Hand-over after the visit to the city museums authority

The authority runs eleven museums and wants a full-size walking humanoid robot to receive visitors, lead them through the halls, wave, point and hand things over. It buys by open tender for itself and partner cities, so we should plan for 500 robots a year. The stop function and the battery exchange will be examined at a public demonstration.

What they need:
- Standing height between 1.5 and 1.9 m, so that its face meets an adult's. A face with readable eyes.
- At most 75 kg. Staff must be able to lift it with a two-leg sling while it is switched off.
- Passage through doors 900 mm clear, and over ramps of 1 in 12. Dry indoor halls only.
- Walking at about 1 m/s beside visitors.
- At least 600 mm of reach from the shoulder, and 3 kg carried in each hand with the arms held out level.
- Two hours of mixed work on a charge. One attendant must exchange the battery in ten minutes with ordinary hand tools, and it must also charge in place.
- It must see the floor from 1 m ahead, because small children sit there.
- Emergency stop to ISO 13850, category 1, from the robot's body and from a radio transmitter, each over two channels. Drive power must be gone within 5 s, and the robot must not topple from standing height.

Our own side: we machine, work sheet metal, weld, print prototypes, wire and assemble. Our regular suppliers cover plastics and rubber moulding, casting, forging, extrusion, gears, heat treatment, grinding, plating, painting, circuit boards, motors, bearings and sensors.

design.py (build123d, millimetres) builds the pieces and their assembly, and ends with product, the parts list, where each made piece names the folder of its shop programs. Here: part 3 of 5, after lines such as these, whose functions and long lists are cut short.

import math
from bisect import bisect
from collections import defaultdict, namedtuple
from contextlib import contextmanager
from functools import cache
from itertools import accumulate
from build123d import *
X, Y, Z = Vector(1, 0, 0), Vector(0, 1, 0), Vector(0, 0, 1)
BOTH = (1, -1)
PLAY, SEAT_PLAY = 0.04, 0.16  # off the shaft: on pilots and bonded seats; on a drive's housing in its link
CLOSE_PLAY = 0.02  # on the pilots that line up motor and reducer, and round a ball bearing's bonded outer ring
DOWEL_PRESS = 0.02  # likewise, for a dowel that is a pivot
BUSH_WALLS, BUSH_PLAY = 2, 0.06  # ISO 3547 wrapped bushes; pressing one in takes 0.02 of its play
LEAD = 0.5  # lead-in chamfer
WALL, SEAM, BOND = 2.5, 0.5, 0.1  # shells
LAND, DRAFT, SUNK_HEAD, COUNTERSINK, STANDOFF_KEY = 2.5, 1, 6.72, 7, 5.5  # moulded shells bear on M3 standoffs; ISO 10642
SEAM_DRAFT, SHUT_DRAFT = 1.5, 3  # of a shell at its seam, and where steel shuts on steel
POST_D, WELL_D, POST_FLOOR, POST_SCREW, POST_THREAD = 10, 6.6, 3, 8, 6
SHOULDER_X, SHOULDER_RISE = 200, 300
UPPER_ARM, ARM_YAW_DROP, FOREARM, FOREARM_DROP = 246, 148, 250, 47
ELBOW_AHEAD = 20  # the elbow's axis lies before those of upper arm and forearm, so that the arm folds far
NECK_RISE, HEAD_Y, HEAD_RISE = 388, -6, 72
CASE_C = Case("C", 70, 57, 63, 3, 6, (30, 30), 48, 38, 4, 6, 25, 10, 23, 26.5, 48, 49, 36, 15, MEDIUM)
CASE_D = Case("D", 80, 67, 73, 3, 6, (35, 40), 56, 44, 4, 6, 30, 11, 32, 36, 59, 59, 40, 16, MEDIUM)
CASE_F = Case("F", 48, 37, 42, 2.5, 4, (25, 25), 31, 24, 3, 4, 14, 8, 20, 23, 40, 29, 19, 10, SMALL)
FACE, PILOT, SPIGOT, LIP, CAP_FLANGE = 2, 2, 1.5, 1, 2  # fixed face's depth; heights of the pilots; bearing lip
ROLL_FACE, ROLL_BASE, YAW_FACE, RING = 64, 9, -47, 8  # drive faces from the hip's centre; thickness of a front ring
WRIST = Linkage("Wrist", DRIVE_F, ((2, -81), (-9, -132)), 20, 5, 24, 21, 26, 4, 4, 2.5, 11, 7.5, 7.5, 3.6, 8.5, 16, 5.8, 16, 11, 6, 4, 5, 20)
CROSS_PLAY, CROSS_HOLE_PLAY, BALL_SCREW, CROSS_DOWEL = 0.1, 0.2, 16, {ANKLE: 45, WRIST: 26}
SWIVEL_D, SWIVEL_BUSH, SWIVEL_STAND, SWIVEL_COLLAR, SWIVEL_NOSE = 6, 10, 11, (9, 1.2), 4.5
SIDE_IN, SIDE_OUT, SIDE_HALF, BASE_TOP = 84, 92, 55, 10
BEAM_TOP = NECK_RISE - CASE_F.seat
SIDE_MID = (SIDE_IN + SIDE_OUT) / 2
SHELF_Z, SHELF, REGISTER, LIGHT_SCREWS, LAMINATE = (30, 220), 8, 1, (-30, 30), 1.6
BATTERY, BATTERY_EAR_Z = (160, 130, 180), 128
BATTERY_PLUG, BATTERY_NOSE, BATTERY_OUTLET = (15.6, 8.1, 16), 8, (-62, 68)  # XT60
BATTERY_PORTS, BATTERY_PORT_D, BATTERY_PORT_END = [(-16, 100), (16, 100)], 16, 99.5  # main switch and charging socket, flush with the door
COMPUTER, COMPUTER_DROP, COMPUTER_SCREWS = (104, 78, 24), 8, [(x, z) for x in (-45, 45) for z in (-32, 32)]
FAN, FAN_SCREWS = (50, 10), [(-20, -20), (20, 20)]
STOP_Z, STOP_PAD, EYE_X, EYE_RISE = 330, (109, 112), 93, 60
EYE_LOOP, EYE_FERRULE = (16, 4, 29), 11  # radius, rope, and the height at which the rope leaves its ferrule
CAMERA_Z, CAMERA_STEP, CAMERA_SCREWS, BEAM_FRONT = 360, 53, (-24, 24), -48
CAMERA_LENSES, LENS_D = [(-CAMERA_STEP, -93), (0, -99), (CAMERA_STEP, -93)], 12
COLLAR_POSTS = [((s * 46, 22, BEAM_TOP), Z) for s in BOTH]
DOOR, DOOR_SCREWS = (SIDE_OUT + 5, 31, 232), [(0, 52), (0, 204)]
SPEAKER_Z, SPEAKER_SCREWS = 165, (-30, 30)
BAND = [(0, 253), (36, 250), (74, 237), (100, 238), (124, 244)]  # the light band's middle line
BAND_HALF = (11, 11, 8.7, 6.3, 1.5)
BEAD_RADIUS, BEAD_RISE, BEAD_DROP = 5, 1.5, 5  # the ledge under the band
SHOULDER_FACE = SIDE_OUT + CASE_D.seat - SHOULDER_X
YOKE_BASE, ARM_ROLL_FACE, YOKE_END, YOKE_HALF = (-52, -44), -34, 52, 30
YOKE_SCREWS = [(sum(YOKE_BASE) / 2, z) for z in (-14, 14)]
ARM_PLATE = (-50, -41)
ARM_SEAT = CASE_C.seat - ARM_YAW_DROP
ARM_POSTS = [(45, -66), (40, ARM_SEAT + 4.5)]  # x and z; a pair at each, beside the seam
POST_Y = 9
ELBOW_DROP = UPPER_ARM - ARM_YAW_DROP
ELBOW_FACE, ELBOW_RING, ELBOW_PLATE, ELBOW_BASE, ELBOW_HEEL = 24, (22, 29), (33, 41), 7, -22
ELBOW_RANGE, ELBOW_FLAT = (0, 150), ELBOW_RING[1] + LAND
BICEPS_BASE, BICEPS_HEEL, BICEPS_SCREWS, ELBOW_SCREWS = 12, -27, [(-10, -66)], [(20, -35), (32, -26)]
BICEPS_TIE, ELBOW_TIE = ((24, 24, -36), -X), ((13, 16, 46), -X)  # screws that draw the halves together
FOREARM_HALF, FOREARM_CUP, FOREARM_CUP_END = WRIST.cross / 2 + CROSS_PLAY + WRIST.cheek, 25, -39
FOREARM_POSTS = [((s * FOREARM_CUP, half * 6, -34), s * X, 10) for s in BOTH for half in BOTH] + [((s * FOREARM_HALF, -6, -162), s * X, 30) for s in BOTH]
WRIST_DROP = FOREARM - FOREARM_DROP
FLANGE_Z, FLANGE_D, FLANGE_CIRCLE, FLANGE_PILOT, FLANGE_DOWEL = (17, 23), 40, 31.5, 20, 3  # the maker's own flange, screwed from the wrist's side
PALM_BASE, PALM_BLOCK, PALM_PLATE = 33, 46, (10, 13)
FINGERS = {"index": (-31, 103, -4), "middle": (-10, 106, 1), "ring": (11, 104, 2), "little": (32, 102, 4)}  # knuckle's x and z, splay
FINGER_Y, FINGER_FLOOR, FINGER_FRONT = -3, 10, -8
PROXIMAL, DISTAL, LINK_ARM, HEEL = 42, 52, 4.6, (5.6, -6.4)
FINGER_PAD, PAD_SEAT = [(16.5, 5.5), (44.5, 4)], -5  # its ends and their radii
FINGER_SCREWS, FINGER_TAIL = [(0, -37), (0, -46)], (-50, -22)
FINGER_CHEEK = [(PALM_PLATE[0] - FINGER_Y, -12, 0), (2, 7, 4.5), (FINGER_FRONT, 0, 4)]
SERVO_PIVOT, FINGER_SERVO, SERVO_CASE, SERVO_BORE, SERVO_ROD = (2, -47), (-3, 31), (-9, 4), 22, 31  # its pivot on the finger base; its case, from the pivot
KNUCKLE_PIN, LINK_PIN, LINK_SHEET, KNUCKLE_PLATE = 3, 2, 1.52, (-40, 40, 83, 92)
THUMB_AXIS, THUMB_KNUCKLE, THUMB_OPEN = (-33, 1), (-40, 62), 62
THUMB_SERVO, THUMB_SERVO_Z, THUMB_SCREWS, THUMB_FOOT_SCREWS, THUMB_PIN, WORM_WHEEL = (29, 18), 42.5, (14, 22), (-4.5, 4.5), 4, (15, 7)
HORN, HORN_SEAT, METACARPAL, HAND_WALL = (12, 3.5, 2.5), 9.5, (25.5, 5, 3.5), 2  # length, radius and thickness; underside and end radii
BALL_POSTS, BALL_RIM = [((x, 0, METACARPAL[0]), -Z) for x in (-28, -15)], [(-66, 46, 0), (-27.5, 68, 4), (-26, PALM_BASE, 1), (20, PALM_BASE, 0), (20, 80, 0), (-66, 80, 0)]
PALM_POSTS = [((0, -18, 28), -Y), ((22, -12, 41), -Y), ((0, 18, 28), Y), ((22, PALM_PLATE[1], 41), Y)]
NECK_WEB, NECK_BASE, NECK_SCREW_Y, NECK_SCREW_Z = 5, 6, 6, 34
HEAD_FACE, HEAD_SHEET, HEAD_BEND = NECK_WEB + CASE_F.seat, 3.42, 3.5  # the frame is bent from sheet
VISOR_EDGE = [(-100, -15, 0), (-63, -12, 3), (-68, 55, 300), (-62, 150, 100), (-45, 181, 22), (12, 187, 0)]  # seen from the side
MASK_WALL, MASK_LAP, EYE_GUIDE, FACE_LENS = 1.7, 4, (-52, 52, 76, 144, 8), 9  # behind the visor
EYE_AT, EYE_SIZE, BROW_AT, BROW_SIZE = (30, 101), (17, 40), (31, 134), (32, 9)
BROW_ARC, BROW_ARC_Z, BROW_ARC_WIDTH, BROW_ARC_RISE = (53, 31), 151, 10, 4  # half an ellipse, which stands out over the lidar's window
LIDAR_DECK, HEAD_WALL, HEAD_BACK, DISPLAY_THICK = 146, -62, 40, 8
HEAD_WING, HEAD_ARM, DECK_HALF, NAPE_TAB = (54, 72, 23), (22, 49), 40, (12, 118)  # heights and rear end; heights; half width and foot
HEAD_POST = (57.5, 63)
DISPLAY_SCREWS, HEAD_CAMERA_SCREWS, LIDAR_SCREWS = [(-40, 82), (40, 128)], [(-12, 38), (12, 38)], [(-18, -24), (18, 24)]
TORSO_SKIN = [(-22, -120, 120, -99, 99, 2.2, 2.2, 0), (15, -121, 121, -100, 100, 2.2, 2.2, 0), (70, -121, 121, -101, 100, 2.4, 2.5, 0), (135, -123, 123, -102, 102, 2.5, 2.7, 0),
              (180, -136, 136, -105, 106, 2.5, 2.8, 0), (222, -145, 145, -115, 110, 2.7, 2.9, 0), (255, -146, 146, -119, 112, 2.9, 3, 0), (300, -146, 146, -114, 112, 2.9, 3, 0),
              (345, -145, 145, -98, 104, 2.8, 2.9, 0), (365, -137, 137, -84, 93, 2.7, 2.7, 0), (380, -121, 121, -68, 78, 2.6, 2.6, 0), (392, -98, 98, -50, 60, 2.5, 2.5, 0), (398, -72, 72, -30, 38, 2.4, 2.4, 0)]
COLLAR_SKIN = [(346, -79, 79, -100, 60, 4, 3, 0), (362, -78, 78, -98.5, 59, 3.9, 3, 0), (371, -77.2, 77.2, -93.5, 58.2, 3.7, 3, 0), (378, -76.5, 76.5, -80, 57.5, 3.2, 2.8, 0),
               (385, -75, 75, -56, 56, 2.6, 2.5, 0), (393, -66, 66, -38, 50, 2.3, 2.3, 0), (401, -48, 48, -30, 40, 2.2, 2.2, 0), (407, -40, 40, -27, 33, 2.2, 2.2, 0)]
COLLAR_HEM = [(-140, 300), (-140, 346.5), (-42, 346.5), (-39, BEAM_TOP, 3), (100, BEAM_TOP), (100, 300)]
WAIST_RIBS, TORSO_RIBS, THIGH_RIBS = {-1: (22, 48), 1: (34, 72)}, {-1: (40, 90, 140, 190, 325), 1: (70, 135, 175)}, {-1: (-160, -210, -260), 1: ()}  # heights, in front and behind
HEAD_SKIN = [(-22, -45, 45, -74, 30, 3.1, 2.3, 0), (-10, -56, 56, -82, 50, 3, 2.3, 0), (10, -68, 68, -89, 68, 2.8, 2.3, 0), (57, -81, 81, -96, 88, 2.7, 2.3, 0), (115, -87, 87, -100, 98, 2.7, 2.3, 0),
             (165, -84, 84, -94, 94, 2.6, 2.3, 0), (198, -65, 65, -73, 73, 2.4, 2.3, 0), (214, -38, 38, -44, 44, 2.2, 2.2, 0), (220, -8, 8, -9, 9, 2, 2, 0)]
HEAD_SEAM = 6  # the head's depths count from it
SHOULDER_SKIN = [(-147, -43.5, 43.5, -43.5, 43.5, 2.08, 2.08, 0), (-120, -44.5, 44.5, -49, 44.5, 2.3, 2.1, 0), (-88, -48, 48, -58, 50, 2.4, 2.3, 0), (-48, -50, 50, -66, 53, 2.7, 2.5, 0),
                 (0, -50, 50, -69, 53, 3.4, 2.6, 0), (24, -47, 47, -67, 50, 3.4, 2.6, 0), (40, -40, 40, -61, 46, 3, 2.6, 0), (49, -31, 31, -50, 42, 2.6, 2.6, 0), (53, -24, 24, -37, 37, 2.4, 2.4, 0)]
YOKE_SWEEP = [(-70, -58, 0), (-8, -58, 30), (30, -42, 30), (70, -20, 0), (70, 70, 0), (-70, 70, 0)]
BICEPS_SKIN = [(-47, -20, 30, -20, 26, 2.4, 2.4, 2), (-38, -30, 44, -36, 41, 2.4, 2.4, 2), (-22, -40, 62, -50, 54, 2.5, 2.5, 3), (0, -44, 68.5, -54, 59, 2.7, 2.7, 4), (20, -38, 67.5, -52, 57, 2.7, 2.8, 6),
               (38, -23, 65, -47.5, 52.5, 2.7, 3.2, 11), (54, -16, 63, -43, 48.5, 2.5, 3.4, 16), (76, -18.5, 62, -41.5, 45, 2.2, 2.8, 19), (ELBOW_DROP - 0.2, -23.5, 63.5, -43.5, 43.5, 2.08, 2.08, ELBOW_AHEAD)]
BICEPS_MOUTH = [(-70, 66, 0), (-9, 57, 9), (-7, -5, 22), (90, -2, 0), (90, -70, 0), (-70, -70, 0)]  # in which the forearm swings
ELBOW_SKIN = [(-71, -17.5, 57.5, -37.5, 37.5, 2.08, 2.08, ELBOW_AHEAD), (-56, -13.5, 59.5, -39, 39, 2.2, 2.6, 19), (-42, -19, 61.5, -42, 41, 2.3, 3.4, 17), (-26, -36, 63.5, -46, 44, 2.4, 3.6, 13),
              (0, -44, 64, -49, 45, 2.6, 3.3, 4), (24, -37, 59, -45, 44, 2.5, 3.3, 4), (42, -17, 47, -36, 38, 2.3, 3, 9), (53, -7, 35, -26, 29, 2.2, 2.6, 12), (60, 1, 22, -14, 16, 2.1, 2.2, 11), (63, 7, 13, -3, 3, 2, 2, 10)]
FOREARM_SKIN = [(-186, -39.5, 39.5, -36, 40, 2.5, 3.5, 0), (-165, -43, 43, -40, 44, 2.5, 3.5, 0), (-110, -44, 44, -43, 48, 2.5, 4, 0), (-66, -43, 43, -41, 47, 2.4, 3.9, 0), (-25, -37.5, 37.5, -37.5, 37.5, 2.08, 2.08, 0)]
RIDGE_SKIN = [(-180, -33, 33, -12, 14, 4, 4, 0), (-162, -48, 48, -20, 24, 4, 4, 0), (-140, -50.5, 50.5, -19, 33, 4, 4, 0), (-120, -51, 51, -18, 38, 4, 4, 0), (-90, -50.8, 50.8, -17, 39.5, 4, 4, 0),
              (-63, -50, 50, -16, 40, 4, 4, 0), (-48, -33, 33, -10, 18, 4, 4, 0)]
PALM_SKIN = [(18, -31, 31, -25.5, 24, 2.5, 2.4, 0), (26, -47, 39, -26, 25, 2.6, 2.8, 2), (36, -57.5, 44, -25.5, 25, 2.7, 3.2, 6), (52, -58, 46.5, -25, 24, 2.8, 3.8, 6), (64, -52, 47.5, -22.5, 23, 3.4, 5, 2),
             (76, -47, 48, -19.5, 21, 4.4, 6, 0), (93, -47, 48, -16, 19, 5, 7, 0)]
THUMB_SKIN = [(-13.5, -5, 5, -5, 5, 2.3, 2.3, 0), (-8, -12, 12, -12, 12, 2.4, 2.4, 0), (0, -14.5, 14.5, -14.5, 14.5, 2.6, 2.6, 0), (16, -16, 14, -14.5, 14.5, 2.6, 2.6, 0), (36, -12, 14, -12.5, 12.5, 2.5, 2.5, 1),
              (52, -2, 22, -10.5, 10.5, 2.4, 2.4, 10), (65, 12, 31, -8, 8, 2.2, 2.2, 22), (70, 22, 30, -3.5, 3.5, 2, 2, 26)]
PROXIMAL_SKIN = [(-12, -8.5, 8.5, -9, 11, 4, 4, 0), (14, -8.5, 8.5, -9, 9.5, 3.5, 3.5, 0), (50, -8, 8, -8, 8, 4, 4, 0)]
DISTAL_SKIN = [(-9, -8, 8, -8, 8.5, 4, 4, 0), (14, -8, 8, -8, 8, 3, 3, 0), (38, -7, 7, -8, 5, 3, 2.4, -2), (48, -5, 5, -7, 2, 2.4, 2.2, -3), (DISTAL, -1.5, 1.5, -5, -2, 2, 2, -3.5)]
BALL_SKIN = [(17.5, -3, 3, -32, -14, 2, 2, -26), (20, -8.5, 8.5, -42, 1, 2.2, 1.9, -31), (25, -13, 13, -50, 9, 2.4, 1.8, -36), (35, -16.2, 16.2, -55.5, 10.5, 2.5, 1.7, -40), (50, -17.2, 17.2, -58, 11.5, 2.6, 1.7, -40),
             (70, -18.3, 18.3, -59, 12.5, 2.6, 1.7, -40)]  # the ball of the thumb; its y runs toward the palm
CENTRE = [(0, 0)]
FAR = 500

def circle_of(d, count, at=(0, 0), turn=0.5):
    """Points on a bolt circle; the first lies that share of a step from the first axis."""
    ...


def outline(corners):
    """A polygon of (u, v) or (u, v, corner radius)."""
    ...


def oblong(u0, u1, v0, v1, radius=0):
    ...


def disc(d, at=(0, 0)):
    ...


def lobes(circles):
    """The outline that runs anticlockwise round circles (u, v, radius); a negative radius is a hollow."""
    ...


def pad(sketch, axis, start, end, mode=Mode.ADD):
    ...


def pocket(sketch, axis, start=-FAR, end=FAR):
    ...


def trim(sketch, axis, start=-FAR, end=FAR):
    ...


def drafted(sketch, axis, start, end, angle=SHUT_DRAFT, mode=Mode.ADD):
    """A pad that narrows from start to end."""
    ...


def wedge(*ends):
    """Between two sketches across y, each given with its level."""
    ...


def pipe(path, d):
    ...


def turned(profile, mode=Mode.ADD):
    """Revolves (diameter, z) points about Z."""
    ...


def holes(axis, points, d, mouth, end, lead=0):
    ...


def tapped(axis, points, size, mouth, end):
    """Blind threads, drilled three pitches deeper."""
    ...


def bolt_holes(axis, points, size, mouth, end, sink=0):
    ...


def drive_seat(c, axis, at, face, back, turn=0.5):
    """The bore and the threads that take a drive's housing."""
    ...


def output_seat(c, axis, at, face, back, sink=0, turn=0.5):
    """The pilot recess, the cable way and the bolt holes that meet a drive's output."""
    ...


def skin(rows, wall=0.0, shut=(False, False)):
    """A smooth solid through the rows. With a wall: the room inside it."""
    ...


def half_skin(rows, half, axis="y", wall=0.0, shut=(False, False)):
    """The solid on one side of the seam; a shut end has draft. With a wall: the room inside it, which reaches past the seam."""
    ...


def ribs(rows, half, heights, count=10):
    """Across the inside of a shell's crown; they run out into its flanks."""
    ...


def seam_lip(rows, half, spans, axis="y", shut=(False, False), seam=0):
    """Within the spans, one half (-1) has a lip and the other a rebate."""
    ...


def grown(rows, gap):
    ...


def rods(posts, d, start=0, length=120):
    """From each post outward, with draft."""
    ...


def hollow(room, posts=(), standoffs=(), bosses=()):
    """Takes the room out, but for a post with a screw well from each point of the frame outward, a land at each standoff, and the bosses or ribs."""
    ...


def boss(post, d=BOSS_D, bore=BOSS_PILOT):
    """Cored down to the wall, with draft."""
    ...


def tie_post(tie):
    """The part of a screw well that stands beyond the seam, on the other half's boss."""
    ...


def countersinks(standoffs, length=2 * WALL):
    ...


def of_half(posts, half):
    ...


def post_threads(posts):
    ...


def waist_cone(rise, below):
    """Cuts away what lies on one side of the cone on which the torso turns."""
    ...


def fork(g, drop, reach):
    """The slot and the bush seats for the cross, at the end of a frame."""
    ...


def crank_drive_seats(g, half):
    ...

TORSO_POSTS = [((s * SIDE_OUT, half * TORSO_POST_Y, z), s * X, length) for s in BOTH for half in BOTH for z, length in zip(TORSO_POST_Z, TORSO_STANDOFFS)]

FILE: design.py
def make_battery():
    width, depth, height = BATTERY
    foot = SHELF_Z[0] + SHELF
    with BuildPart() as p:
        pad(oblong(-width / 2, width / 2, -SIDE_HALF, depth - SIDE_HALF, 10), "z", foot, foot + height)
        pad(oblong(-SIDE_OUT - 2, SIDE_OUT + 2, BATTERY_EAR_Z - 15, BATTERY_EAR_Z + 15, 5), "y", SIDE_HALF, SIDE_HALF + 3)
        pocket(oblong(-40, 40, 150, 175, 10), "y", depth - SIDE_HALF - 14, FAR)  # grip
        bolt_holes("y", [(s * SIDE_MID, BATTERY_EAR_Z) for s in BOTH], 4, 0, FAR)
        holes("y", DOOR_SCREWS, 3, depth - SIDE_HALF, depth - SIDE_HALF - POST_THREAD)
        for at in BATTERY_PORTS:
            pad(disc(BATTERY_PORT_D, at), "y", depth - SIDE_HALF, BATTERY_PORT_END)
        holes("y", BATTERY_PORTS[1:], 11, BATTERY_PORT_END, BATTERY_PORT_END - 10)
        ledge = foot + height - BATTERY_PLUG[2]
        pocket(oblong(-width, BATTERY_OUTLET[0] + 26, SIDE_HALF, FAR), "z", ledge, FAR)  # for the plug and two fingers
        pocket(Pos(*BATTERY_OUTLET) * outlet(1), "z", ledge, ledge - BATTERY_NOSE)
    return p.part


def outlet(inset):
    """The section of the battery's plug: its round side is the key."""
    length, width = (size / 2 - inset for size in BATTERY_PLUG[:2])
    return outline([(-length, -width), (length, -width, width - 0.5), (length, width, width - 0.5), (-length, width)])


def make_battery_plug():
    with BuildPart() as p:
        pad(outlet(0), "z", 0, BATTERY_PLUG[2])
        pad(outlet(1), "z", -BATTERY_NOSE, 0)
    return p.part


def make_computer():
    width, height, thick = COMPUTER
    with BuildPart() as p:
        pad(oblong(-width / 2, width / 2, -height / 2, height / 2, 3), "z", 0, thick - 10)
        for u in range(-36, 37, 8):  # heat sink
            pad(oblong(u - 2.5, u + 2.5, -30, 30), "z", thick - 10, thick)
        holes("z", COMPUTER_SCREWS, 3, 0, POST_THREAD)
        holes("z", FAN_SCREWS, 3, thick, thick - 7)
    return p.part


def make_fan():
    size, thick = FAN
    with BuildPart() as p:
        pad(oblong(-size / 2, size / 2, -size / 2, size / 2, 4), "z", 0, thick)
        holes("z", CENTRE, size - 3, 0, thick)
        pad(disc(20), "z", 0, thick - 1)
        with Locations((0, 0, thick / 2)), PolarLocations(size / 3, 7):
            Box(size / 3 - 1, 10, 1, rotation=(40, 0, 0))
        bolt_holes("z", FAN_SCREWS, 3, 0, thick)
    return p.part


def make_eared_unit(width, depth, height, radius, span):
    """A bought unit with two screw ears: contactor, modem, speaker or brake resistor."""
    with BuildPart() as p:
        pad(oblong(-width / 2, width / 2, -depth / 2, depth / 2, radius), "z", 0, height)
        pad(oblong(-span - 5, span + 5, -6, 6, 4), "z", 0, 3)
        bolt_holes("z", [(s * span, 0) for s in BOTH], 3, 0, 3)
    return p.part


def make_light_bar():
    z = SHELF_Z[1] + SHELF / 2
    with BuildPart() as p:
        pad(outline([(-100, -72), (-60, -104, 70), (60, -104, 70), (100, -72), (60, -SIDE_HALF), (-60, -SIDE_HALF)]), "z", z - 4, z + 4)
        pocket(outline([(-90, -73), (-58, -99, 66), (58, -99, 66), (90, -73), (58, -SIDE_HALF - 3), (-58, -SIDE_HALF - 3)]), "z")
        bolt_holes("y", [(x, z) for x in LIGHT_SCREWS], 3, -110, -SIDE_HALF, sink=52)
    return p.part


def make_depth_camera():
    """Its wide-angle lenses end flush with the collar, and see the floor from 0.8 m ahead."""
    with BuildPart() as p:
        pad(oblong(-CAMERA_STEP - 7, CAMERA_STEP + 7, -9, 9, 8), "z", 0, 24)
        for x, y in CAMERA_LENSES:
            pad(disc(LENS_D, (x, 0)), "z", 24, BEAM_FRONT - y)
            holes("z", [(x, 0)], LENS_D - 2, FAR, BEAM_FRONT - y - 0.3)
        bolt_holes("z", [(x, 0) for x in CAMERA_SCREWS], 3, 0, 24)
    return p.part


def make_lifting_eye():
    radius, rope, neck = EYE_LOOP
    half = [(0.55 * rope, 0, neck - 3), (0.5 * radius, 0, EYE_RISE - 1.2 * radius), (radius, 0, EYE_RISE), (0.7 * radius, 0, EYE_RISE + 0.7 * radius)]
    with BuildPart() as p:
        turned([(0, -9), (8, -9), (8, 0), (15, 0), (15, 4), (EYE_FERRULE, 7), (EYE_FERRULE, neck), (0, neck)])
        pipe(Edge.make_spline([*half, (0, 0, EYE_RISE + radius), *((-x, y, z) for x, y, z in reversed(half))]), rope)
    return p.part


def make_stop_button():
    with BuildPart() as p:
        turned([(0, -26), (16, -26), (16, 0), (22, 0), (22, 4), (14, 4), (14, 9), (30, 9), (30, 14), (22, 18), (0, 19)])
    return p.part


def make_button_nut():
    with BuildPart() as p:
        pad(outline(circle_of(22, 6)), "z", 0, 3)
        holes("z", CENTRE, 16, 0, 3)
    return p.part


def band(gap):
    """The outline of the wavy light band, seen from the front."""
    edges = [[(x, z + s * (half + gap)) for (x, z), half in zip(BAND, BAND_HALF)] for s in BOTH]
    edges = [[*edge[:-1], (edge[-1][0] + gap, edge[-1][1])] for edge in edges]
    upper, lower = ([(-x, z) for x, z in edge[:0:-1]] + edge for edge in edges)
    with BuildSketch() as sketch:
        with BuildLine():
            Spline(upper)
            Spline(lower)
            Line(upper[0], lower[0])
            Line(upper[-1], lower[-1])
        make_face()
    return sketch.sketch


def band_wedge(gap):
    """The light guide seats in the chest from inside."""
    return wedge((band(gap + 2), -68), (band(gap), -120))


def door(gap, mode):
    half, low, high = DOOR
    drafted(oblong(-half - gap, half + gap, low - gap, high + gap, 12 + gap), "y", SIDE_HALF, 120, DRAFT, mode)


DOOR_POSTS = [((x, BATTERY[1] - SIDE_HALF, z), Y) for x, z in DOOR_SCREWS]


def stop_boss(wall):
    return Solid.make_cone(26 - wall, 17 - wall, 18, Plane((0, STOP_PAD[1] - 18 - wall, STOP_Z), z_dir=Y))


def bead_path(chest, count=16):
    """Under the chest's face, along the band's lower edge; it dives at both ends."""
    edge, points = band(BEAD_DROP).edges().filter_by(GeomType.BSPLINE).sort_by(Axis.Y)[0], []
    for k in range(count + 1):
        x, z, _ = edge @ (k / count)
        at, normal = min(chest.find_intersection_points(Axis((x, -1, z), Y)), key=lambda hit: hit[0].Y)
        points.append(at - normal * (BEAD_RADIUS - (BEAD_RISE if 0 < k < count else -1)))
    return Edge.make_spline(points)


def torso_form(half):
    body = half_skin(TORSO_SKIN, half, shut=(False, True))
    with BuildPart() as p:
        add(body)
        if half < 0:
            pipe(bead_path(body), 2 * BEAD_RADIUS)
        else:
            add(stop_boss(0))
        waist_cone(0, below=True)
    return p.part


@cache
def torso_shell(half):
    with BuildPart() as p:
        add(torso_form(half))
        hollow(half_skin(TORSO_SKIN, half, "y", WALL, (False, True)), of_half(DOOR_POSTS, half), of_half(TORSO_POSTS, half), ribs(TORSO_SKIN, half, TORSO_RIBS[half]))
        add(skin(grown(COLLAR_SKIN[:3] + [(410, *COLLAR_SKIN[2][1:])], 1)), mode=Mode.SUBTRACT)
        holes("x", [(0, SHOULDER_RISE)], CASE_D.hub + 6, -FAR, FAR)
        holes("z", [(s * EYE_X, 0) for s in BOTH], EYE_FERRULE + 2, BEAM_TOP, FAR)
        seam_lip(TORSO_SKIN, half, [(-FAR, FAR, 24, 262)], shut=(False, True))
    return p.part


def make_chest_shell():
    with BuildPart() as p:
        add(torso_shell(-1))
        add(band_wedge(BOND), mode=Mode.SUBTRACT)
    return p.part


def make_light_guide():
    with BuildPart() as p:
        add(torso_shell(-1))
        add(band_wedge(0), mode=Mode.INTERSECT)
    return p.part


def make_back_shell():
    with BuildPart() as p:
        add(torso_shell(1))
        add(stop_boss(STOP_PAD[1] - STOP_PAD[0]), mode=Mode.SUBTRACT)
        door(SEAM, Mode.SUBTRACT)
        for z in range(252, 301, 8):  # air outlet
            pocket(oblong(-34, 34, z - 2, z + 2, 1.9), "y", 60, FAR)
        for z in range(SPEAKER_Z - 16, SPEAKER_Z + 17, 8):  # air inlet and speaker slots
            for s in BOTH:
                pocket(oblong(s * 103, s * 116, z - 2, z + 2, 1.9), "y", 0, FAR)
        holes("y", [(0, STOP_Z)], 16.3, 60, FAR)
    return p.part


def door_form():
    with BuildPart() as p:
        add(torso_form(1))
        door(0, Mode.INTERSECT)
    return p.part


def make_battery_door():
    with BuildPart() as p:
        add(torso_shell(1))
        door(0, Mode.INTERSECT)
        holes("y", BATTERY_PORTS, BATTERY_PORT_D + 2 * SEAM, 60, FAR)
    return p.part


def collar_form():
    with BuildPart() as p:
        add(skin(COLLAR_SKIN))
        pad(outline(COLLAR_HEM), "x", -FAR, FAR)
    return p.part


def make_collar():
    """It stands on the shoulder beam, and hangs over the camera in front of it."""
    with BuildPart() as p:
        add(skin(COLLAR_SKIN))
        hollow(skin(COLLAR_SKIN, WALL, (False, True)), COLLAR_POSTS)
        pocket(outline(COLLAR_HEM), "x")
        holes("z", CENTRE, 44, NECK_RISE, FAR)
        add(lens_holes(), mode=Mode.SUBTRACT)
    return p.part


def lens_holes():
    """Three pins on one bar."""
    with BuildPart(mode=Mode.PRIVATE) as p:
        add(rods([((x, -76, CAMERA_Z), -Y) for x, _ in CAMERA_LENSES], LENS_D + SEAM, length=25))
        pad(oblong(-70, 70, CAMERA_Z - 9, CAMERA_Z + 9), "y", -101, -200)
    return p.part


# ======== Neck and head

HEAD_POSTS = [((s * HEAD_POST[0], HEAD_SEAM + half * POST_Y, HEAD_POST[1]), s * X, 20) for s in BOTH for half in BOTH] + [((0, HEAD_BACK, NAPE_TAB[1] + 7), Y, 60)]
CHEEK_POSTS = [((NECK_WEB, NECK_SCREW_Y, NECK_SCREW_Z), X)]


def make_neck_bracket():
    c, half = CASE_F, 17
    with BuildPart() as p:
        pad(oblong(-half, half, -half, half, half - NECK_WEB), "z", 0, NECK_BASE)
        pad(lobes([(HEAD_Y, HEAD_RISE, c.d / 2 + 1), (-46, 30, -30), (1 - half, NECK_BASE - 1, 1), (half - 1.2, NECK_BASE - 1, 1)]), "x", -NECK_WEB, NECK_WEB)
        pocket(oblong(-7, 7, NECK_BASE, 26, 4.2), "x")  # cable way
        drive_seat(c, "x", (HEAD_Y, HEAD_RISE), NECK_WEB, -NECK_WEB)
        output_seat(c, "z", (0, 0), 0, NECK_BASE)
        holes("z", CENTRE, c.pilot - 5, 0, 2 * NECK_BASE)
        holes("x", [(s * NECK_SCREW_Y, NECK_SCREW_Z) for s in BOTH], 3, -NECK_WEB, NECK_WEB)
    return p.part


def cheek_form(wall=0):
    with BuildPart() as p:
        drafted(oblong(wall - 16, 16 - wall, 20 + wall, 47 - wall, 5 - wall), "x", NECK_WEB + 1, 40, SEAM_DRAFT)
        trim(Pos(-wall, 0) * outline([(0, 16), (32, 16), (40, 35, 20), (36, 51), (0, 51)]), "y")
    return p.part


def make_neck_cheek():
    with BuildPart() as p:
        add([cheek_form(), *rods(CHEEK_POSTS, POST_D, 0, 2)])
        hollow(cheek_form(2).solid(), CHEEK_POSTS)
    return p.part


def angle_section(corner, u, v):
    """A right-angled bend in the head's sheet, from its outer corner to the ends of its legs."""
    (a, b), (du, dv) = corner, (math.copysign(HEAD_SHEET, end - start) for start, end in zip(corner, (u, v)))
    return outline([(u, b), (a, b, HEAD_BEND + HEAD_SHEET), (a, v), (a + du, v), (a + du, b + dv, HEAD_BEND), (u, b + dv)])


def make_head_frame():
    """A wall for display and camera. Bent back from it: two wings for the shells, the arm on the neck's drive, and the lidar's deck."""
    (low, high, end), (foot, top), (tab, tab_foot), wide = HEAD_WING, HEAD_ARM, NAPE_TAB, HEAD_POST[0]
    inner, under, bend = HEAD_WALL + HEAD_SHEET, LIDAR_DECK - HEAD_SHEET, HEAD_BEND + HEAD_SHEET
    half = [(20, foot), (20, low), (46, low), (46, LIDAR_DECK - bend - 4), (DECK_HALF, LIDAR_DECK - bend - 4)]
    with BuildPart() as p:
        pad(angle_section((HEAD_FACE + HEAD_SHEET, HEAD_WALL), 0, HEAD_WALL + 20), "z", foot, top)
        pad(outline([(HEAD_WALL + 20, top), (HEAD_WALL + 20, foot), (-12, -12), (15, 8), (-14, top, 10)]) + disc(CASE_F.hub + 4), "x", HEAD_FACE, HEAD_FACE + HEAD_SHEET)
        pad(outline(half + [(-x, z) for x, z in reversed(half)]), "y", HEAD_WALL, inner)
        for s in BOTH:
            pad(angle_section((s * wide, HEAD_WALL), 0, end), "z", low, high)
        pad(angle_section((HEAD_WALL, LIDAR_DECK), HEAD_BACK - bend - 3, high), "x", -DECK_HALF, DECK_HALF)
        pad(angle_section((HEAD_BACK, LIDAR_DECK), 0, tab_foot), "x", -tab, tab)
        pocket(oblong(-28, 28, 84, 124, 8), "y", HEAD_WALL, inner)
        holes("x", CENTRE, CASE_F.pilot + 0.2, HEAD_FACE, FAR)
        bolt_holes("x", circle_of(CASE_F.out_circle, CASE_F.out_bolts), CASE_F.out_bolt, HEAD_FACE, FAR)
        bolt_holes("y", DISPLAY_SCREWS + HEAD_CAMERA_SCREWS, 3, HEAD_WALL, inner)
        bolt_holes("z", LIDAR_SCREWS, 3, LIDAR_DECK, under)
        holes("z", CENTRE, 24, LIDAR_DECK, under)
        holes("y", [(0, HEAD_CAMERA_SCREWS[0][1])], 10, HEAD_WALL, inner)
        post_threads(HEAD_POSTS)
    return p.part


def make_wall_unit(screws, rim, thick):
    """The display or the camera on the head frame's front wall."""
    (x0, z0), (x1, z1) = screws
    with BuildPart() as p:
        pad(oblong(x0 - rim, x1 + rim, z0 - rim, z1 + rim, 3), "y", HEAD_WALL - thick, HEAD_WALL)
        holes("y", screws, 3, HEAD_WALL, HEAD_WALL - 5)
    return p.part


def make_lidar():
    with BuildPart() as p:
        pad(oblong(-32, 32, -32, 32, 6), "z", 0, 18)
        pad(disc(50), "z", 18, 44)
        fillet(p.edges().sort_by(Axis.Z)[-1], 18)
        holes("z", LIDAR_SCREWS, 3, 0, 5)
    return p.part


def visor(lap):
    return Pos(lap, -lap) * outline([*VISOR_EDGE, (12, 240), (-110, 240)])


def brow_field(more, drop):
    with BuildSketch() as sketch, Locations((0, BROW_ARC_Z)):
        Ellipse(*(radius + more for radius in BROW_ARC))
    return sketch.sketch & oblong(-FAR, FAR, BROW_ARC_Z + 7 - drop, FAR)


def brow_arc(wall):
    halves = ((BROW_ARC_WIDTH / 2 + more - wall, y) for more, y in ((1.5, -50), (-1, -90)))
    return wedge(*((brow_field(half, half) - brow_field(-half, half), y) for half, y in halves))


def eye(s):
    """An eye with its brow."""
    (x, z), (width, height) = EYE_AT, EYE_SIZE
    (u, v), (length, thick) = BROW_AT, BROW_SIZE
    pupil = oblong(s * (x - width / 2), s * (x + width / 2), z - height / 2, z + height / 2, width / 2 - 1)
    return [pupil, lobes([(s * (u - length / 2 + 2), v + 2, thick / 3), (s * (u + length / 2 - 4), v - 1, thick / 2)])]


def head_skin(half, wall=0.0):
    return Pos(0, HEAD_SEAM, 0) * half_skin(HEAD_SKIN, half, "y", wall, (False, True))


def head_form(half):
    with BuildPart() as p:
        add(head_skin(half))
        if half > 0:
            pocket(outline([(6, -30), (26, -5, 16), (80, -1), (80, -30)]), "x")  # the nape clears the neck
        else:
            pocket(visor(2 * BOND), "x")
    return p.part


def head_shell(half):
    add(head_form(half))
    hollow(head_skin(half, WALL), standoffs=of_half(HEAD_POSTS, half))
    seam_lip(HEAD_SKIN, half, [(-FAR, FAR, 14, 165)], shut=(False, True), seam=HEAD_SEAM)


def make_face_rim():
    with BuildPart() as p:
        head_shell(-1)
    return p.part


def visor_form(wall=0.0):
    face = head_skin(-1, wall)
    with BuildPart() as p:
        add(Pos(0, -BROW_ARC_RISE, 0) * face)
        add(brow_arc(wall), mode=Mode.INTERSECT)
        add(face)
    return p.part


def make_visor():
    """One unbroken pane. The black mask shows through it, the eyes glow behind it, and camera and lidar look out."""
    with BuildPart() as p:
        add(visor_form())
        add(visor_form(WALL), mode=Mode.SUBTRACT)
        trim(visor(0), "x")
    return p.part


def lining(layer, wall=0.0):
    """The face, drawn in to the first or the second layer behind the visor."""
    return head_skin(-1, WALL + BOND + layer * (MASK_WALL + BOND) + wall)


def make_face_mask():
    """It laps behind the face rim, and is the visor's seat."""
    with BuildPart() as p:
        add(lining(0))
        add(lining(0, MASK_WALL), mode=Mode.SUBTRACT)
        trim(visor(MASK_LAP) & oblong(-FAR, HEAD_SEAM - SEAM, -FAR, FAR), "x")
        for window in (*eye(1), *eye(-1), brow_field(-BROW_ARC_WIDTH / 2, 3), disc(FACE_LENS, (0, HEAD_CAMERA_SCREWS[0][1]))):
            pocket(window, "y")
    return p.part


def make_rear_head_shell():
    with BuildPart() as p:
        head_shell(1)
        for z in range(80, 113, 8):  # vents
            pocket(oblong(-24, 24, z - 1.5, z + 1.5, 1.4), "y", 60, FAR)
    return p.part


def make_eye_guide():
    """Spreads the display's light behind the mask's eyes."""
    with BuildPart() as p:
        add(lining(1))
        add(lining(1, MASK_WALL), mode=Mode.SUBTRACT)
        trim(oblong(*EYE_GUIDE), "y")
    return p.part


# ======== Arms


SHOULDER_POSTS = [((s * x, half * POST_Y, z), s * X, 0) for x, z in ARM_POSTS for s in BOTH for half in BOTH]
BICEPS_ROWS = [(z - ELBOW_DROP, y0 - ELBOW_AHEAD, y1 - ELBOW_AHEAD, *rest, crown - ELBOW_AHEAD) for z, y0, y1, *rest, crown in BICEPS_SKIN]
BICEPS_POSTS = {-1: [((BICEPS_HEEL, 0, -7.5), -X)], 1: [((ELBOW_PLATE[1], y, z), X) for y, z in BICEPS_SCREWS]}
ELBOW_POSTS = {-1: [((ELBOW_HEEL, 10, ELBOW_BASE / 2 - FOREARM_DROP), -X)], 1: [((ELBOW_RING[1], y, z), X, 0) for y, z in ELBOW_SCREWS]}


def make_shoulder_yoke():
    c, (back, inner) = CASE_D, YOKE_BASE
    seat = ARM_ROLL_FACE + FACE
    with BuildPart() as p:
        pad(lobes([(0, 0, c.d / 2), (back + 1, 29, 1), (back + 1, -29, 1)]), "y", seat - RING, seat)
        pad(oblong(seat, YOKE_END, -YOKE_HALF, YOKE_HALF), "x", back, inner)
        pad(disc(c.hub), "x", SHOULDER_FACE, back)
        drive_seat(c, "y", (0, 0), seat, seat - RING)
        output_seat(c, "x", (0, 0), SHOULDER_FACE, inner)
        tapped("y", YOKE_SCREWS, 3, YOKE_END, YOKE_END - 7)
    return p.part


def shoulder_cover_form(wall=0):
    back, mouth, gap = YOKE_BASE[0], ARM_ROLL_FACE + FACE - RING, 3.5 - wall
    with BuildPart() as p:
        drafted(lobes([(0, 0, CASE_D.d / 2 + gap), *((back - 6, s * (YOKE_HALF - 6), 5 + gap) for s in BOTH)]), "y", mouth, YOKE_END + POST_FLOOR * (not wall), DRAFT)
        fillet(p.faces().sort_by(Axis.Y)[-1].edges(), 4 - 1.5 * wall)
    return p.part


def make_shoulder_cover():
    back, inner = YOKE_BASE
    with BuildPart() as p:
        add(shoulder_cover_form())
        add(shoulder_cover_form(2), mode=Mode.SUBTRACT)
        pocket(outline([(-FAR, -YOKE_END), (inner - 2, -YOKE_END), (back, YOKE_END), (back, FAR), (-FAR, FAR)]), "z")
        bolt_holes("y", YOKE_SCREWS, 3, YOKE_END, FAR)
    return p.part


def make_upper_arm_frame():
    (front, back), inner = ARM_PLATE, -32
    (bridge, bridge_z), (half, _) = ARM_POSTS
    with BuildPart() as p:
        pad(lobes([(0, 0, CASE_D.hub / 2), (-30, -50, -10), (-14, -68, 6), (14, -68, 6), (30, -50, -10)]), "y", front, back)
        pad(disc(CASE_D.hub), "y", back, ARM_ROLL_FACE)
        pad(oblong(-20, 20, ARM_SEAT, bridge_z + 5), "y", back, inner)
        pad(outline([(-33, inner), (33, inner), (bridge, -15, 3), (bridge, 15, 3), (-bridge, 15, 3), (-bridge, -15, 3)]), "z", bridge_z - 4, bridge_z + 4)
        pad(outline([(-20, back), (20, back), (half, -12.5, 2), (half, 12.5, 2), (17, 36, 14), (-17, 36, 14), (-half, 12.5, 2), (-half, -12.5, 2)]), "z", ARM_SEAT, ARM_SEAT + 9)
        pocket(oblong(-7, 7, -104, -78, 6), "y")  # cable way
        output_seat(CASE_D, "y", (0, 0), ARM_ROLL_FACE, front, sink=4)
        drive_seat(CASE_C, "z", (0, 0), ARM_SEAT, ARM_SEAT + 9, turn=0)
        post_threads(SHOULDER_POSTS)
    return p.part

@cache
def make_shoulder_shell(half):
    with BuildPart() as p:
        add(half_skin(SHOULDER_SKIN, half))
        hollow(half_skin(SHOULDER_SKIN, half, wall=WALL), standoffs=of_half(SHOULDER_POSTS, half))
        drafted(outline(YOKE_SWEEP), "y", 0, ARM_PLATE[1] if half < 0 else 60, DRAFT, Mode.SUBTRACT)
        seam_lip(SHOULDER_SKIN, half, [(-FAR, FAR, -143, -62)])
    return p.part


def make_elbow_yoke():
    c, (inner, outer), hub, waist = CASE_C, ELBOW_PLATE, (-ELBOW_AHEAD, -ELBOW_DROP), -34
    half = [(outer, 15, 0), (23, 15, 7), (12, 25, 15), (-14, 25, 15), (BICEPS_HEEL, 10, 6)]
    with BuildPart() as p:
        pad(outline(half + [(x, -y, r) for x, y, r in reversed(half)]), "z", -BICEPS_BASE, 0)
        pad(outline([(15, -BICEPS_BASE), (-15, -BICEPS_BASE), (-15, waist - 6, 10), (-23, -62, 10), (hub[0] - 17, hub[1]), (hub[0] + 22, hub[1]), (15, waist - 6)]), "x", inner, outer)
        pad(oblong(-15, 15, waist, -BICEPS_BASE), "x", inner - 6, inner)
        pad(disc(c.hub + 2, hub), "x", ELBOW_FACE, outer)
        pocket(oblong(outer - 4, outer, waist + 9, 0), "y")  # under the shell's waist
        output_seat(c, "z", (0, 0), 0, -BICEPS_BASE)
        output_seat(c, "x", hub, ELBOW_FACE, outer, sink=5)
        post_threads(BICEPS_POSTS[-1])
        holes("x", BICEPS_SCREWS, 3, outer, inner)
    return p.part


def biceps_skin(half, wall=0):
    return half_skin(BICEPS_ROWS, half, "x", wall)


def biceps_mouth():
    return Pos(-ELBOW_AHEAD, -ELBOW_DROP) * outline(BICEPS_MOUTH)


@cache
def make_biceps_shell(half):
    """The inner half (-1), or the outer (1), which swells over the elbow's hub."""
    with BuildPart() as p:
        add(biceps_skin(half))
        if half < 0:
            tie_post(BICEPS_TIE)
            hollow(biceps_skin(half, WALL), [*BICEPS_POSTS[half], BICEPS_TIE])
        else:
            hollow(biceps_skin(half, WALL), BICEPS_POSTS[half], bosses=[boss((BICEPS_TIE[0], X))])
        drafted(biceps_mouth(), "x", 0, ELBOW_FLAT + 1 if half > 0 else -60, mode=Mode.SUBTRACT)
        seam_lip(BICEPS_ROWS, half, [(-FAR, 0, -34, -4), (0, FAR, -94, -4)], "x")
    return p.part


def make_elbow_bracket():
    (inner, outer), front, back = ELBOW_RING, ELBOW_AHEAD - 16, ELBOW_AHEAD + 16
    with BuildPart() as p:
        pad(lobes([(0, 0, CASE_C.d / 2), (front, 1 - FOREARM_DROP, 1), (back, 1 - FOREARM_DROP, 1)]), "x", inner, outer)
        pad(outline([(inner, front), (inner, back), (ELBOW_HEEL, back, 2), (ELBOW_HEEL, front, 2)]), "z", -FOREARM_DROP, ELBOW_BASE - FOREARM_DROP)
        drive_seat(CASE_C, "x", (0, 0), inner, outer, turn=0)
        output_seat(CASE_F, "z", (0, ELBOW_AHEAD), -FOREARM_DROP, ELBOW_BASE - FOREARM_DROP)
        post_threads(ELBOW_POSTS[-1])
        holes("x", ELBOW_SCREWS, 3, outer, inner)
    return p.part


def elbow_form(half, wall=0):
    """Its outer side is flat where the biceps laps over it."""
    with BuildPart() as p:
        add(half_skin(ELBOW_SKIN, half, "x", wall, (False, True)))
        if half > 0:
            pocket(Pos(ELBOW_FLAT - wall, 0) * outline([(0, FAR), (0, -51, 20), (16, -86), (FAR, -86), (FAR, FAR)]), "y")
    return p.part


@cache
def make_elbow_shell(half):
    with BuildPart() as p:
        add(elbow_form(half))
        room = elbow_form(half, WALL).solid()
        if half < 0:
            tie_post(ELBOW_TIE)
            hollow(room, [*ELBOW_POSTS[half], ELBOW_TIE])
        else:
            hollow(room, bosses=[boss((ELBOW_TIE[0], X))])
            holes("x", CENTRE, CASE_C.hub + 5, 0, FAR)
            add(countersinks(ELBOW_POSTS[half]), mode=Mode.SUBTRACT)
        seam_lip(ELBOW_SKIN, half, [(-FAR, 10, -67, 34), (10, FAR, -67, -36), (10, FAR, 6, 40)], "x", (False, True))
    return p.part


def make_forearm_frame():
    g, c = WRIST, CASE_F
    upper, lower = [(*at, c.d / 2 + 3) for at in g.centres]
    with BuildPart() as p:
        pad(lobes([(FOREARM_CUP - 1, -c.seat - 2, 1), (1 - FOREARM_CUP, -c.seat - 2, 1), (-FOREARM_CUP - 30, -70, -30), lower, (-36.5, 16 - WRIST_DROP, -30), (0, -WRIST_DROP, 7), (36.5, 16 - WRIST_DROP, -30), upper, (FOREARM_CUP + 30, -58, -30)]),
            "x", -FOREARM_HALF, FOREARM_HALF)
        pad(oblong(-FOREARM_CUP, FOREARM_CUP, -FOREARM_CUP, FOREARM_CUP, 11), "z", FOREARM_CUP_END, -c.seat)
        pocket(oblong(-21, 21, -53, FOREARM_CUP_END, 4.2), "x")  # for the roll drive's cap
        pocket(oblong(-4.5, 4.5, -59, -45, 4.2), "x")  # cable way
        holes("z", CENTRE, c.body, -c.seat, FOREARM_CUP_END - 1, LEAD)
        tapped("z", circle_of(c.circle, c.bolts), c.bolt, -c.seat, -c.seat - 7.5)
        crank_drive_seats(g, FOREARM_HALF)
        fork(g, WRIST_DROP, 7.5)
        for (x, y, z), way, _ in FOREARM_POSTS[:4]:
            holes("x", [(y, z)], 3, x, way.X * 14)
        post_threads(FOREARM_POSTS[4:])
    return p.part


def forearm_form(half, wall=0):
    return half_skin(FOREARM_SKIN, half, wall=wall).fuse(half_skin(RIDGE_SKIN, half, "y", wall, (True, True)))


def make_forearm_shell(half):
    with BuildPart() as p:
        add(forearm_form(half))
        hollow(forearm_form(half, WALL), standoffs=of_half(FOREARM_POSTS, half))
        seam_lip(RIDGE_SKIN, half, [(-FAR, FAR, -152, -68)], shut=(True, True))
    return p.part


# ======== Hands


def make_wrist_yoke():
    g, (under, top) = WRIST, FLANGE_Z
    gap, half, lug = g.cross / 2 + CROSS_PLAY, g.ball_x - SWIVEL_STAND, 5.5
    tee = [(lug, -gap, 0), (lug, lug - g.lever, 2.2), (half, lug - g.lever, 0), (half, -lug - g.lever, 0)]
    with BuildPart() as p:
        pad(disc(FLANGE_D), "z", under, top)
        pad(disc(FLANGE_PILOT - PLAY), "z", top, top + PILOT)
        pad(outline([(-lug, under), (-lug, -lug, lug - 0.5), (lug, -lug, lug - 0.5), (lug, under)]), "y", gap, gap + g.cheek)
        pad(outline(tee + [(-x, y, r) for x, y, r in reversed(tee)]), "z", -lug, under)
        pocket(oblong(SWIVEL_BUSH - half, half - SWIVEL_BUSH, -FAR, 7.5, 2.2), "y", -FAR, lug - g.lever - LEAD)  # for the swivels' clips
        for s in BOTH:  # rounded to pass the forearm
            pocket(oblong(-g.lever, -gap, -FAR, 0) - disc(2 * lug, (-g.lever, 0)), "x", s * (lug + 2.5), s * half)
        holes("y", CENTRE, g.dowel + BUSH_WALLS, gap + g.cheek, -FAR, LEAD)
        holes("x", [(-g.lever, 0)], SWIVEL_D + BUSH_WALLS, -half, half)
        bolt_holes("z", circle_of(FLANGE_CIRCLE, 4), 5, under, top)
        holes("z", circle_of(FLANGE_CIRCLE, 2, turn=0), FLANGE_DOWEL + CLOSE_PLAY, under, top)  # one for the dowel of each hand
        holes("z", CENTRE, 12, under, FAR)
    return p.part


def finger_screws():
    """Where the finger bases' screws pass through the palm frame."""
    return [tuple(Vector(u, v).rotate(Axis.Z, -splay) + Vector(x, z))[:2] for x, z, splay in FINGERS.values() for u, v in FINGER_SCREWS]


def make_palm_frame():
    base, (front, back) = FLANGE_Z[1], PALM_PLATE
    with BuildPart() as p:
        pad(oblong(-20, 20, -18, 18, 12), "z", base, PALM_BASE)
        pad(outline([(-20, PALM_BASE), (30, PALM_BASE), (38, 56, 10), (39, 88, 4), (-39, 88, 4), (-37, 50, 10), (-34, PALM_BASE + 2, 2), (-20, PALM_BASE + 2)]), "y", front, back)
        pad(outline([(-6, base), (10, base), (10, PALM_BASE), (30, PALM_BASE), (30, PALM_BLOCK), (0, PALM_BLOCK), (0, PALM_BASE, 4.2), (-6, PALM_BASE)]), "y", -12, front)
        holes("z", CENTRE, FLANGE_PILOT, base, base + PILOT + LEAD, LEAD)
        tapped("z", circle_of(FLANGE_CIRCLE, 4), 5, base, base + 7)
        holes("z", [(-FLANGE_CIRCLE / 2, 0)], FLANGE_DOWEL - DOWEL_PRESS, base, PALM_BASE)
        bolt_holes("y", finger_screws() + [(THUMB_AXIS[0] + u, THUMB_SERVO_Z) for u in THUMB_SCREWS], 2, back, front)
        post_threads(PALM_POSTS)
    return p.part


def palm_skin(half):
    return half_skin(PALM_SKIN, half, shut=(True, True))


@cache
def make_hand_cover(half):
    with BuildPart() as p:
        add(palm_skin(half))
        hollow(half_skin(PALM_SKIN, half, wall=WALL), of_half(PALM_POSTS, half))
        drafted(oblong(-80, -16 if half < 0 else -23, 0, PALM_BASE + 1.2, 2), "y", 0, half * 30, DRAFT, Mode.SUBTRACT)  # the thumb swings here
        if half < 0:
            pocket(disc(FAR), "z", KNUCKLE_PLATE[2] - SEAM, FAR)
        seam_lip(PALM_SKIN, half, [(0, FAR, 38, 78)])
    return p.part


def make_hand_controller():
    with BuildPart() as p:
        pad(oblong(-13, 13, -9.5, 9.5, 1), "z", 0, 4)
    return p.part


def make_knuckle_plate():
    with BuildPart() as p:
        pad(oblong(*KNUCKLE_PLATE, 2), "z", 0, LINK_SHEET)
    return p.part


def make_finger_base(drilled=True):
    """A die-cast channel, whose cheeks carry the knuckle."""
    floor, anchor, (tail, neck) = PALM_PLATE[0] - FINGER_Y, (-LINK_ARM, -LINK_ARM), FINGER_TAIL
    with BuildPart() as p:
        drafted(oblong(-8.2, 8.2, tail - 1, neck), "y", floor, FINGER_FRONT, DRAFT)
        drafted(oblong(-9.6, 9.6, neck - 1, 10), "y", floor, FINGER_FRONT, DRAFT)
        trim(outline([(FINGER_FRONT, neck), (SERVO_PIVOT[0] - 3, neck - 2), (SERVO_PIVOT[0] - 3, tail), (floor, tail - LEAD), *FINGER_CHEEK]), "x")
        drafted(oblong(-6, 6, tail - 10, 30), "y", FINGER_FLOOR, 2 * FINGER_FRONT, -DRAFT, Mode.SUBTRACT)
        drafted(oblong(-6, 6, neck, 30, 3), "y", FINGER_FLOOR, 2 * floor, DRAFT, Mode.SUBTRACT)
        if drilled:
            holes("x", CENTRE, KNUCKLE_PIN - DOWEL_PRESS, -FAR, FAR)
            holes("x", [anchor, SERVO_PIVOT], LINK_PIN - DOWEL_PRESS, -FAR, FAR)
            holes("y", FINGER_SCREWS, 2, floor, FINGER_FLOOR)
    return p.part


def make_finger_servo():
    """It swings on a pin through its tail, so that its rod is only pushed and pulled."""
    with BuildPart() as p:
        pad(oblong(-5.8, 5.8, *SERVO_CASE), "z", *FINGER_SERVO)
        holes("z", CENTRE, 3.6, FINGER_SERVO[1], FINGER_SERVO[1] - SERVO_BORE)
        holes("x", CENTRE, LINK_PIN + 0.1, -FAR, FAR)
    return p.part


def make_finger_servo_rod():
    with BuildPart() as p:
        pad(disc(3.5), "z", -SERVO_ROD, -3)
        pad(lobes([(0, 0, 2.2), (0, -4, 1)]), "x", -1.5, 1.5)
        holes("x", CENTRE, LINK_PIN + 0.1, -2, 2)
    return p.part


def finger_core(gap, root, end, room=None):
    """What a slide takes out of a phalanx: the gap of a fork, and from its root the room inside."""
    with BuildPart(mode=Mode.PRIVATE) as p:
        drafted(oblong(-gap / 2, gap / 2, -14, 14), "z", root, root + math.copysign(70, root - end), -DRAFT)
        if room:
            drafted(oblong(-gap / 2, gap / 2, *room, 1), "z", root, end, DRAFT)
    return p.part


def proximal_cores():
    return finger_core(9.6, PROXIMAL - 10, 14, (-5.8, 5.8)), finger_core(3.6, 11, 14, (-6, 5.6))


def pad_field(inset=0):
    return lobes([(0, z, radius - inset) for z, radius in FINGER_PAD])


def distal_cores():
    """The fork, and the room under the pad."""
    with BuildPart(mode=Mode.PRIVATE) as p:
        drafted(pad_field(1), "y", PAD_SEAT, 6, DRAFT)
        pocket(outline([(4.5, 10), (1.5, 38, 10), (-2, 49), (10, 49), (10, 10)]), "x")
        pad(pad_field(), "y", PAD_SEAT, -9)
        pad(oblong(-7, 7, 10, DISTAL), "y", -9, -70)
    return finger_core(3.4, 9, DISTAL), p.part


def make_proximal():
    with BuildPart() as p:
        add(skin(PROXIMAL_SKIN))
        trim(outline([(-4.6, 0.5, 2), (-3, -4.4, 3), (6.5, -11, 3), (11.5, -6, 3), (12, PROXIMAL - 6), (5, PROXIMAL + 6, 6), (-5, PROXIMAL + 6, 5), (-10, PROXIMAL - 12), (-10, 11), (-2.4, 7, 1), (-2.4, 4)]), "x")
        for s in BOTH:
            pocket(oblong(s * 5.7, s * 12, -20, 9), "y")
        add(proximal_cores(), mode=Mode.SUBTRACT)
        holes("x", [HEEL], LINK_PIN, -FAR, FAR)
        holes("x", CENTRE, KNUCKLE_PIN + 0.2, -FAR, FAR)
        holes("x", [(0, PROXIMAL)], KNUCKLE_PIN, -FAR, FAR)
    return p.part


def make_distal():
    with BuildPart() as p:
        add(skin(DISTAL_SKIN))
        trim(outline([(-5, -4, 4), (7.6, -8.2, 3), (10, 10), (10, FAR), (-10, FAR), (-10, 10)]), "x")
        for s in BOTH:
            pocket(oblong(s * 4.5, s * 12, -20, 9), "y")
        add(distal_cores(), mode=Mode.SUBTRACT)
        holes("x", CENTRE, KNUCKLE_PIN + 0.2, -FAR, FAR)
        holes("x", [(LINK_ARM, -LINK_ARM)], LINK_PIN, -FAR, FAR)
    return p.part


def make_finger_pad():
    with BuildPart() as p:
        add(skin(DISTAL_SKIN))
        drafted(pad_field(BOND), "y", PAD_SEAT, -10, DRAFT, Mode.INTERSECT)
    return p.part


LINK_LENGTH = math.hypot(PROXIMAL, 2 * LINK_ARM)


def make_finger_link():
    with BuildPart() as p:
        pad(lobes([(0, 0, 2.5), (5, -5.3, -4), (LINK_LENGTH - 5, -5.3, -4), (LINK_LENGTH, 0, 2.5), (LINK_LENGTH - 5, 5.3, -4), (5, 5.3, -4)]), "z", 0, LINK_SHEET)
        holes("z", [(0, 0), (LINK_LENGTH, 0)], LINK_PIN + 0.1, 0, LINK_SHEET)
    return p.part


def make_thumb_servo():
    """Its output turns about x, and its motor lies along z. It is screwed on by its side or by its foot."""
    (length, size), (wheel, width) = THUMB_SERVO, WORM_WHEEL
    with BuildPart() as p:
        pad(outline([(-size / 2, -size / 2, 8.5), (size / 2, -size / 2, 8.5), (size / 2, length), (-size / 2, length)]), "x", -size / 2, size / 2)
        chamfer(p.faces().filter_by(Plane.YZ).edges(), 1.5)
        holes("x", CENTRE, 7.1, -size, size)
        holes("x", CENTRE, wheel + 0.1, -width / 2 - 0.05, width / 2 + 0.05)
        holes("y", [(0, u) for u in THUMB_SCREWS], 2, size / 2, size / 2 - 6)
        holes("z", [(u, 0) for u in THUMB_FOOT_SCREWS], 2, length, length - 5)
    return p.part


def make_thumb_servo_wheel():
    half, (d, width) = THUMB_SERVO[1] / 2, WORM_WHEEL
    with BuildPart() as p:
        turned([(THUMB_PIN, -half), (7, -half), (7, -width / 2), (d, -width / 2), (d, width / 2), (7, width / 2), (7, half), (THUMB_PIN, half)])
    return p.part


def make_thumb_horn():
    """Takes the torque from a servo's knurled pin, and spreads it in a seat of the thumb's shell."""
    length, radius, thick = HORN
    with BuildPart() as p:
        pad(lobes([(0, 0, radius), (length, 0, radius)]), "z", 0, thick)
        holes("z", CENTRE, THUMB_PIN, 0, thick)
    return p.part


def make_metacarpal():
    """Swings on the palm's servo, and carries the one that bends the thumb."""
    (under, hub, end), x = METACARPAL, THUMB_KNUCKLE[0]
    with BuildPart() as p:
        pad(lobes([(0, 0, hub), *((x, y, end) for y in THUMB_FOOT_SCREWS[::-1])]), "z", under, PALM_BASE)
        holes("z", CENTRE, THUMB_PIN, under, PALM_BASE)
        holes("z", [at[:2] for at, _ in BALL_POSTS], 3, under, PALM_BASE)
        bolt_holes("z", [(x, y) for y in THUMB_FOOT_SCREWS], 2, under, PALM_BASE, sink=4)
    return p.part


def ball_skin(wall=0.0):
    return Rot(Z=-90) * skin(BALL_SKIN, wall, (True, False))


def make_thumb_ball():
    """A hull round metacarpal and servo. It lies against the palm's mound, and the thumb's root turns in it."""
    with BuildPart() as p:
        add(ball_skin())
        hollow(ball_skin(HAND_WALL), BALL_POSTS)
        pocket(outline(BALL_RIM), "y")
    return p.part


def thumb_skin(half, wall=0.0):
    return Pos(0, half * (BOND - SEAM) / 2, 0) * half_skin(THUMB_SKIN, half, "y", wall, (True, True))


def make_thumb(half):
    length, radius, thick = HORN
    with BuildPart() as p:
        add(thumb_skin(half))
        with BuildPart(mode=Mode.SUBTRACT):
            add(thumb_skin(half, HAND_WALL))
            drafted(lobes([(0, z, radius + 1.6) for z in (0, length)]), "y", half * HORN_SEAT, half * 16, -SHUT_DRAFT, Mode.SUBTRACT)
        pocket(lobes([(0, z, radius + BOND) for z in (0, length)]), "y", 0, half * (HORN_SEAT + thick + BOND))
        drafted(outline([(10.5, 0), (10.5, -20), (-30, -20), (-30, -4), (-8, 7.5)]), "y", 0, half * (HORN_SEAT - BOND), mode=Mode.SUBTRACT)  # for the servo
    return p.part


# ======== Putting it together

COPIES, BODIES = defaultdict(list), defaultdict(list)
JOINS, JOINTS, LOOPS, COUPLES, DRIVES, TOOLS, CABLES = [], [], [], [], [], [], []
ORDER = [[]]
LINKS, MOTORS = {}, {}
HERE = (0, 0, 0)


def step(copies, way=None, travel=60):
    entry = {"put": copies if isinstance(copies, list) else [copies]}
    if isinstance(way, list):
        entry["path"] = [list(move) for move in way]
    elif way is not None:
        entry.update({"from": list(way), "travel": travel})
    ORDER[-1].append(entry)


@contextmanager
def aside(name, way, travel=80):
    """What is put together on the bench, and then fitted as one."""
    ORDER.append([])
    yield
    steps = ORDER.pop()
    ORDER[-1].append({"group": name, "steps": steps})
    step("@" + name, way, travel)


def join(a, b, how):
    JOINS.append([a, b, how])
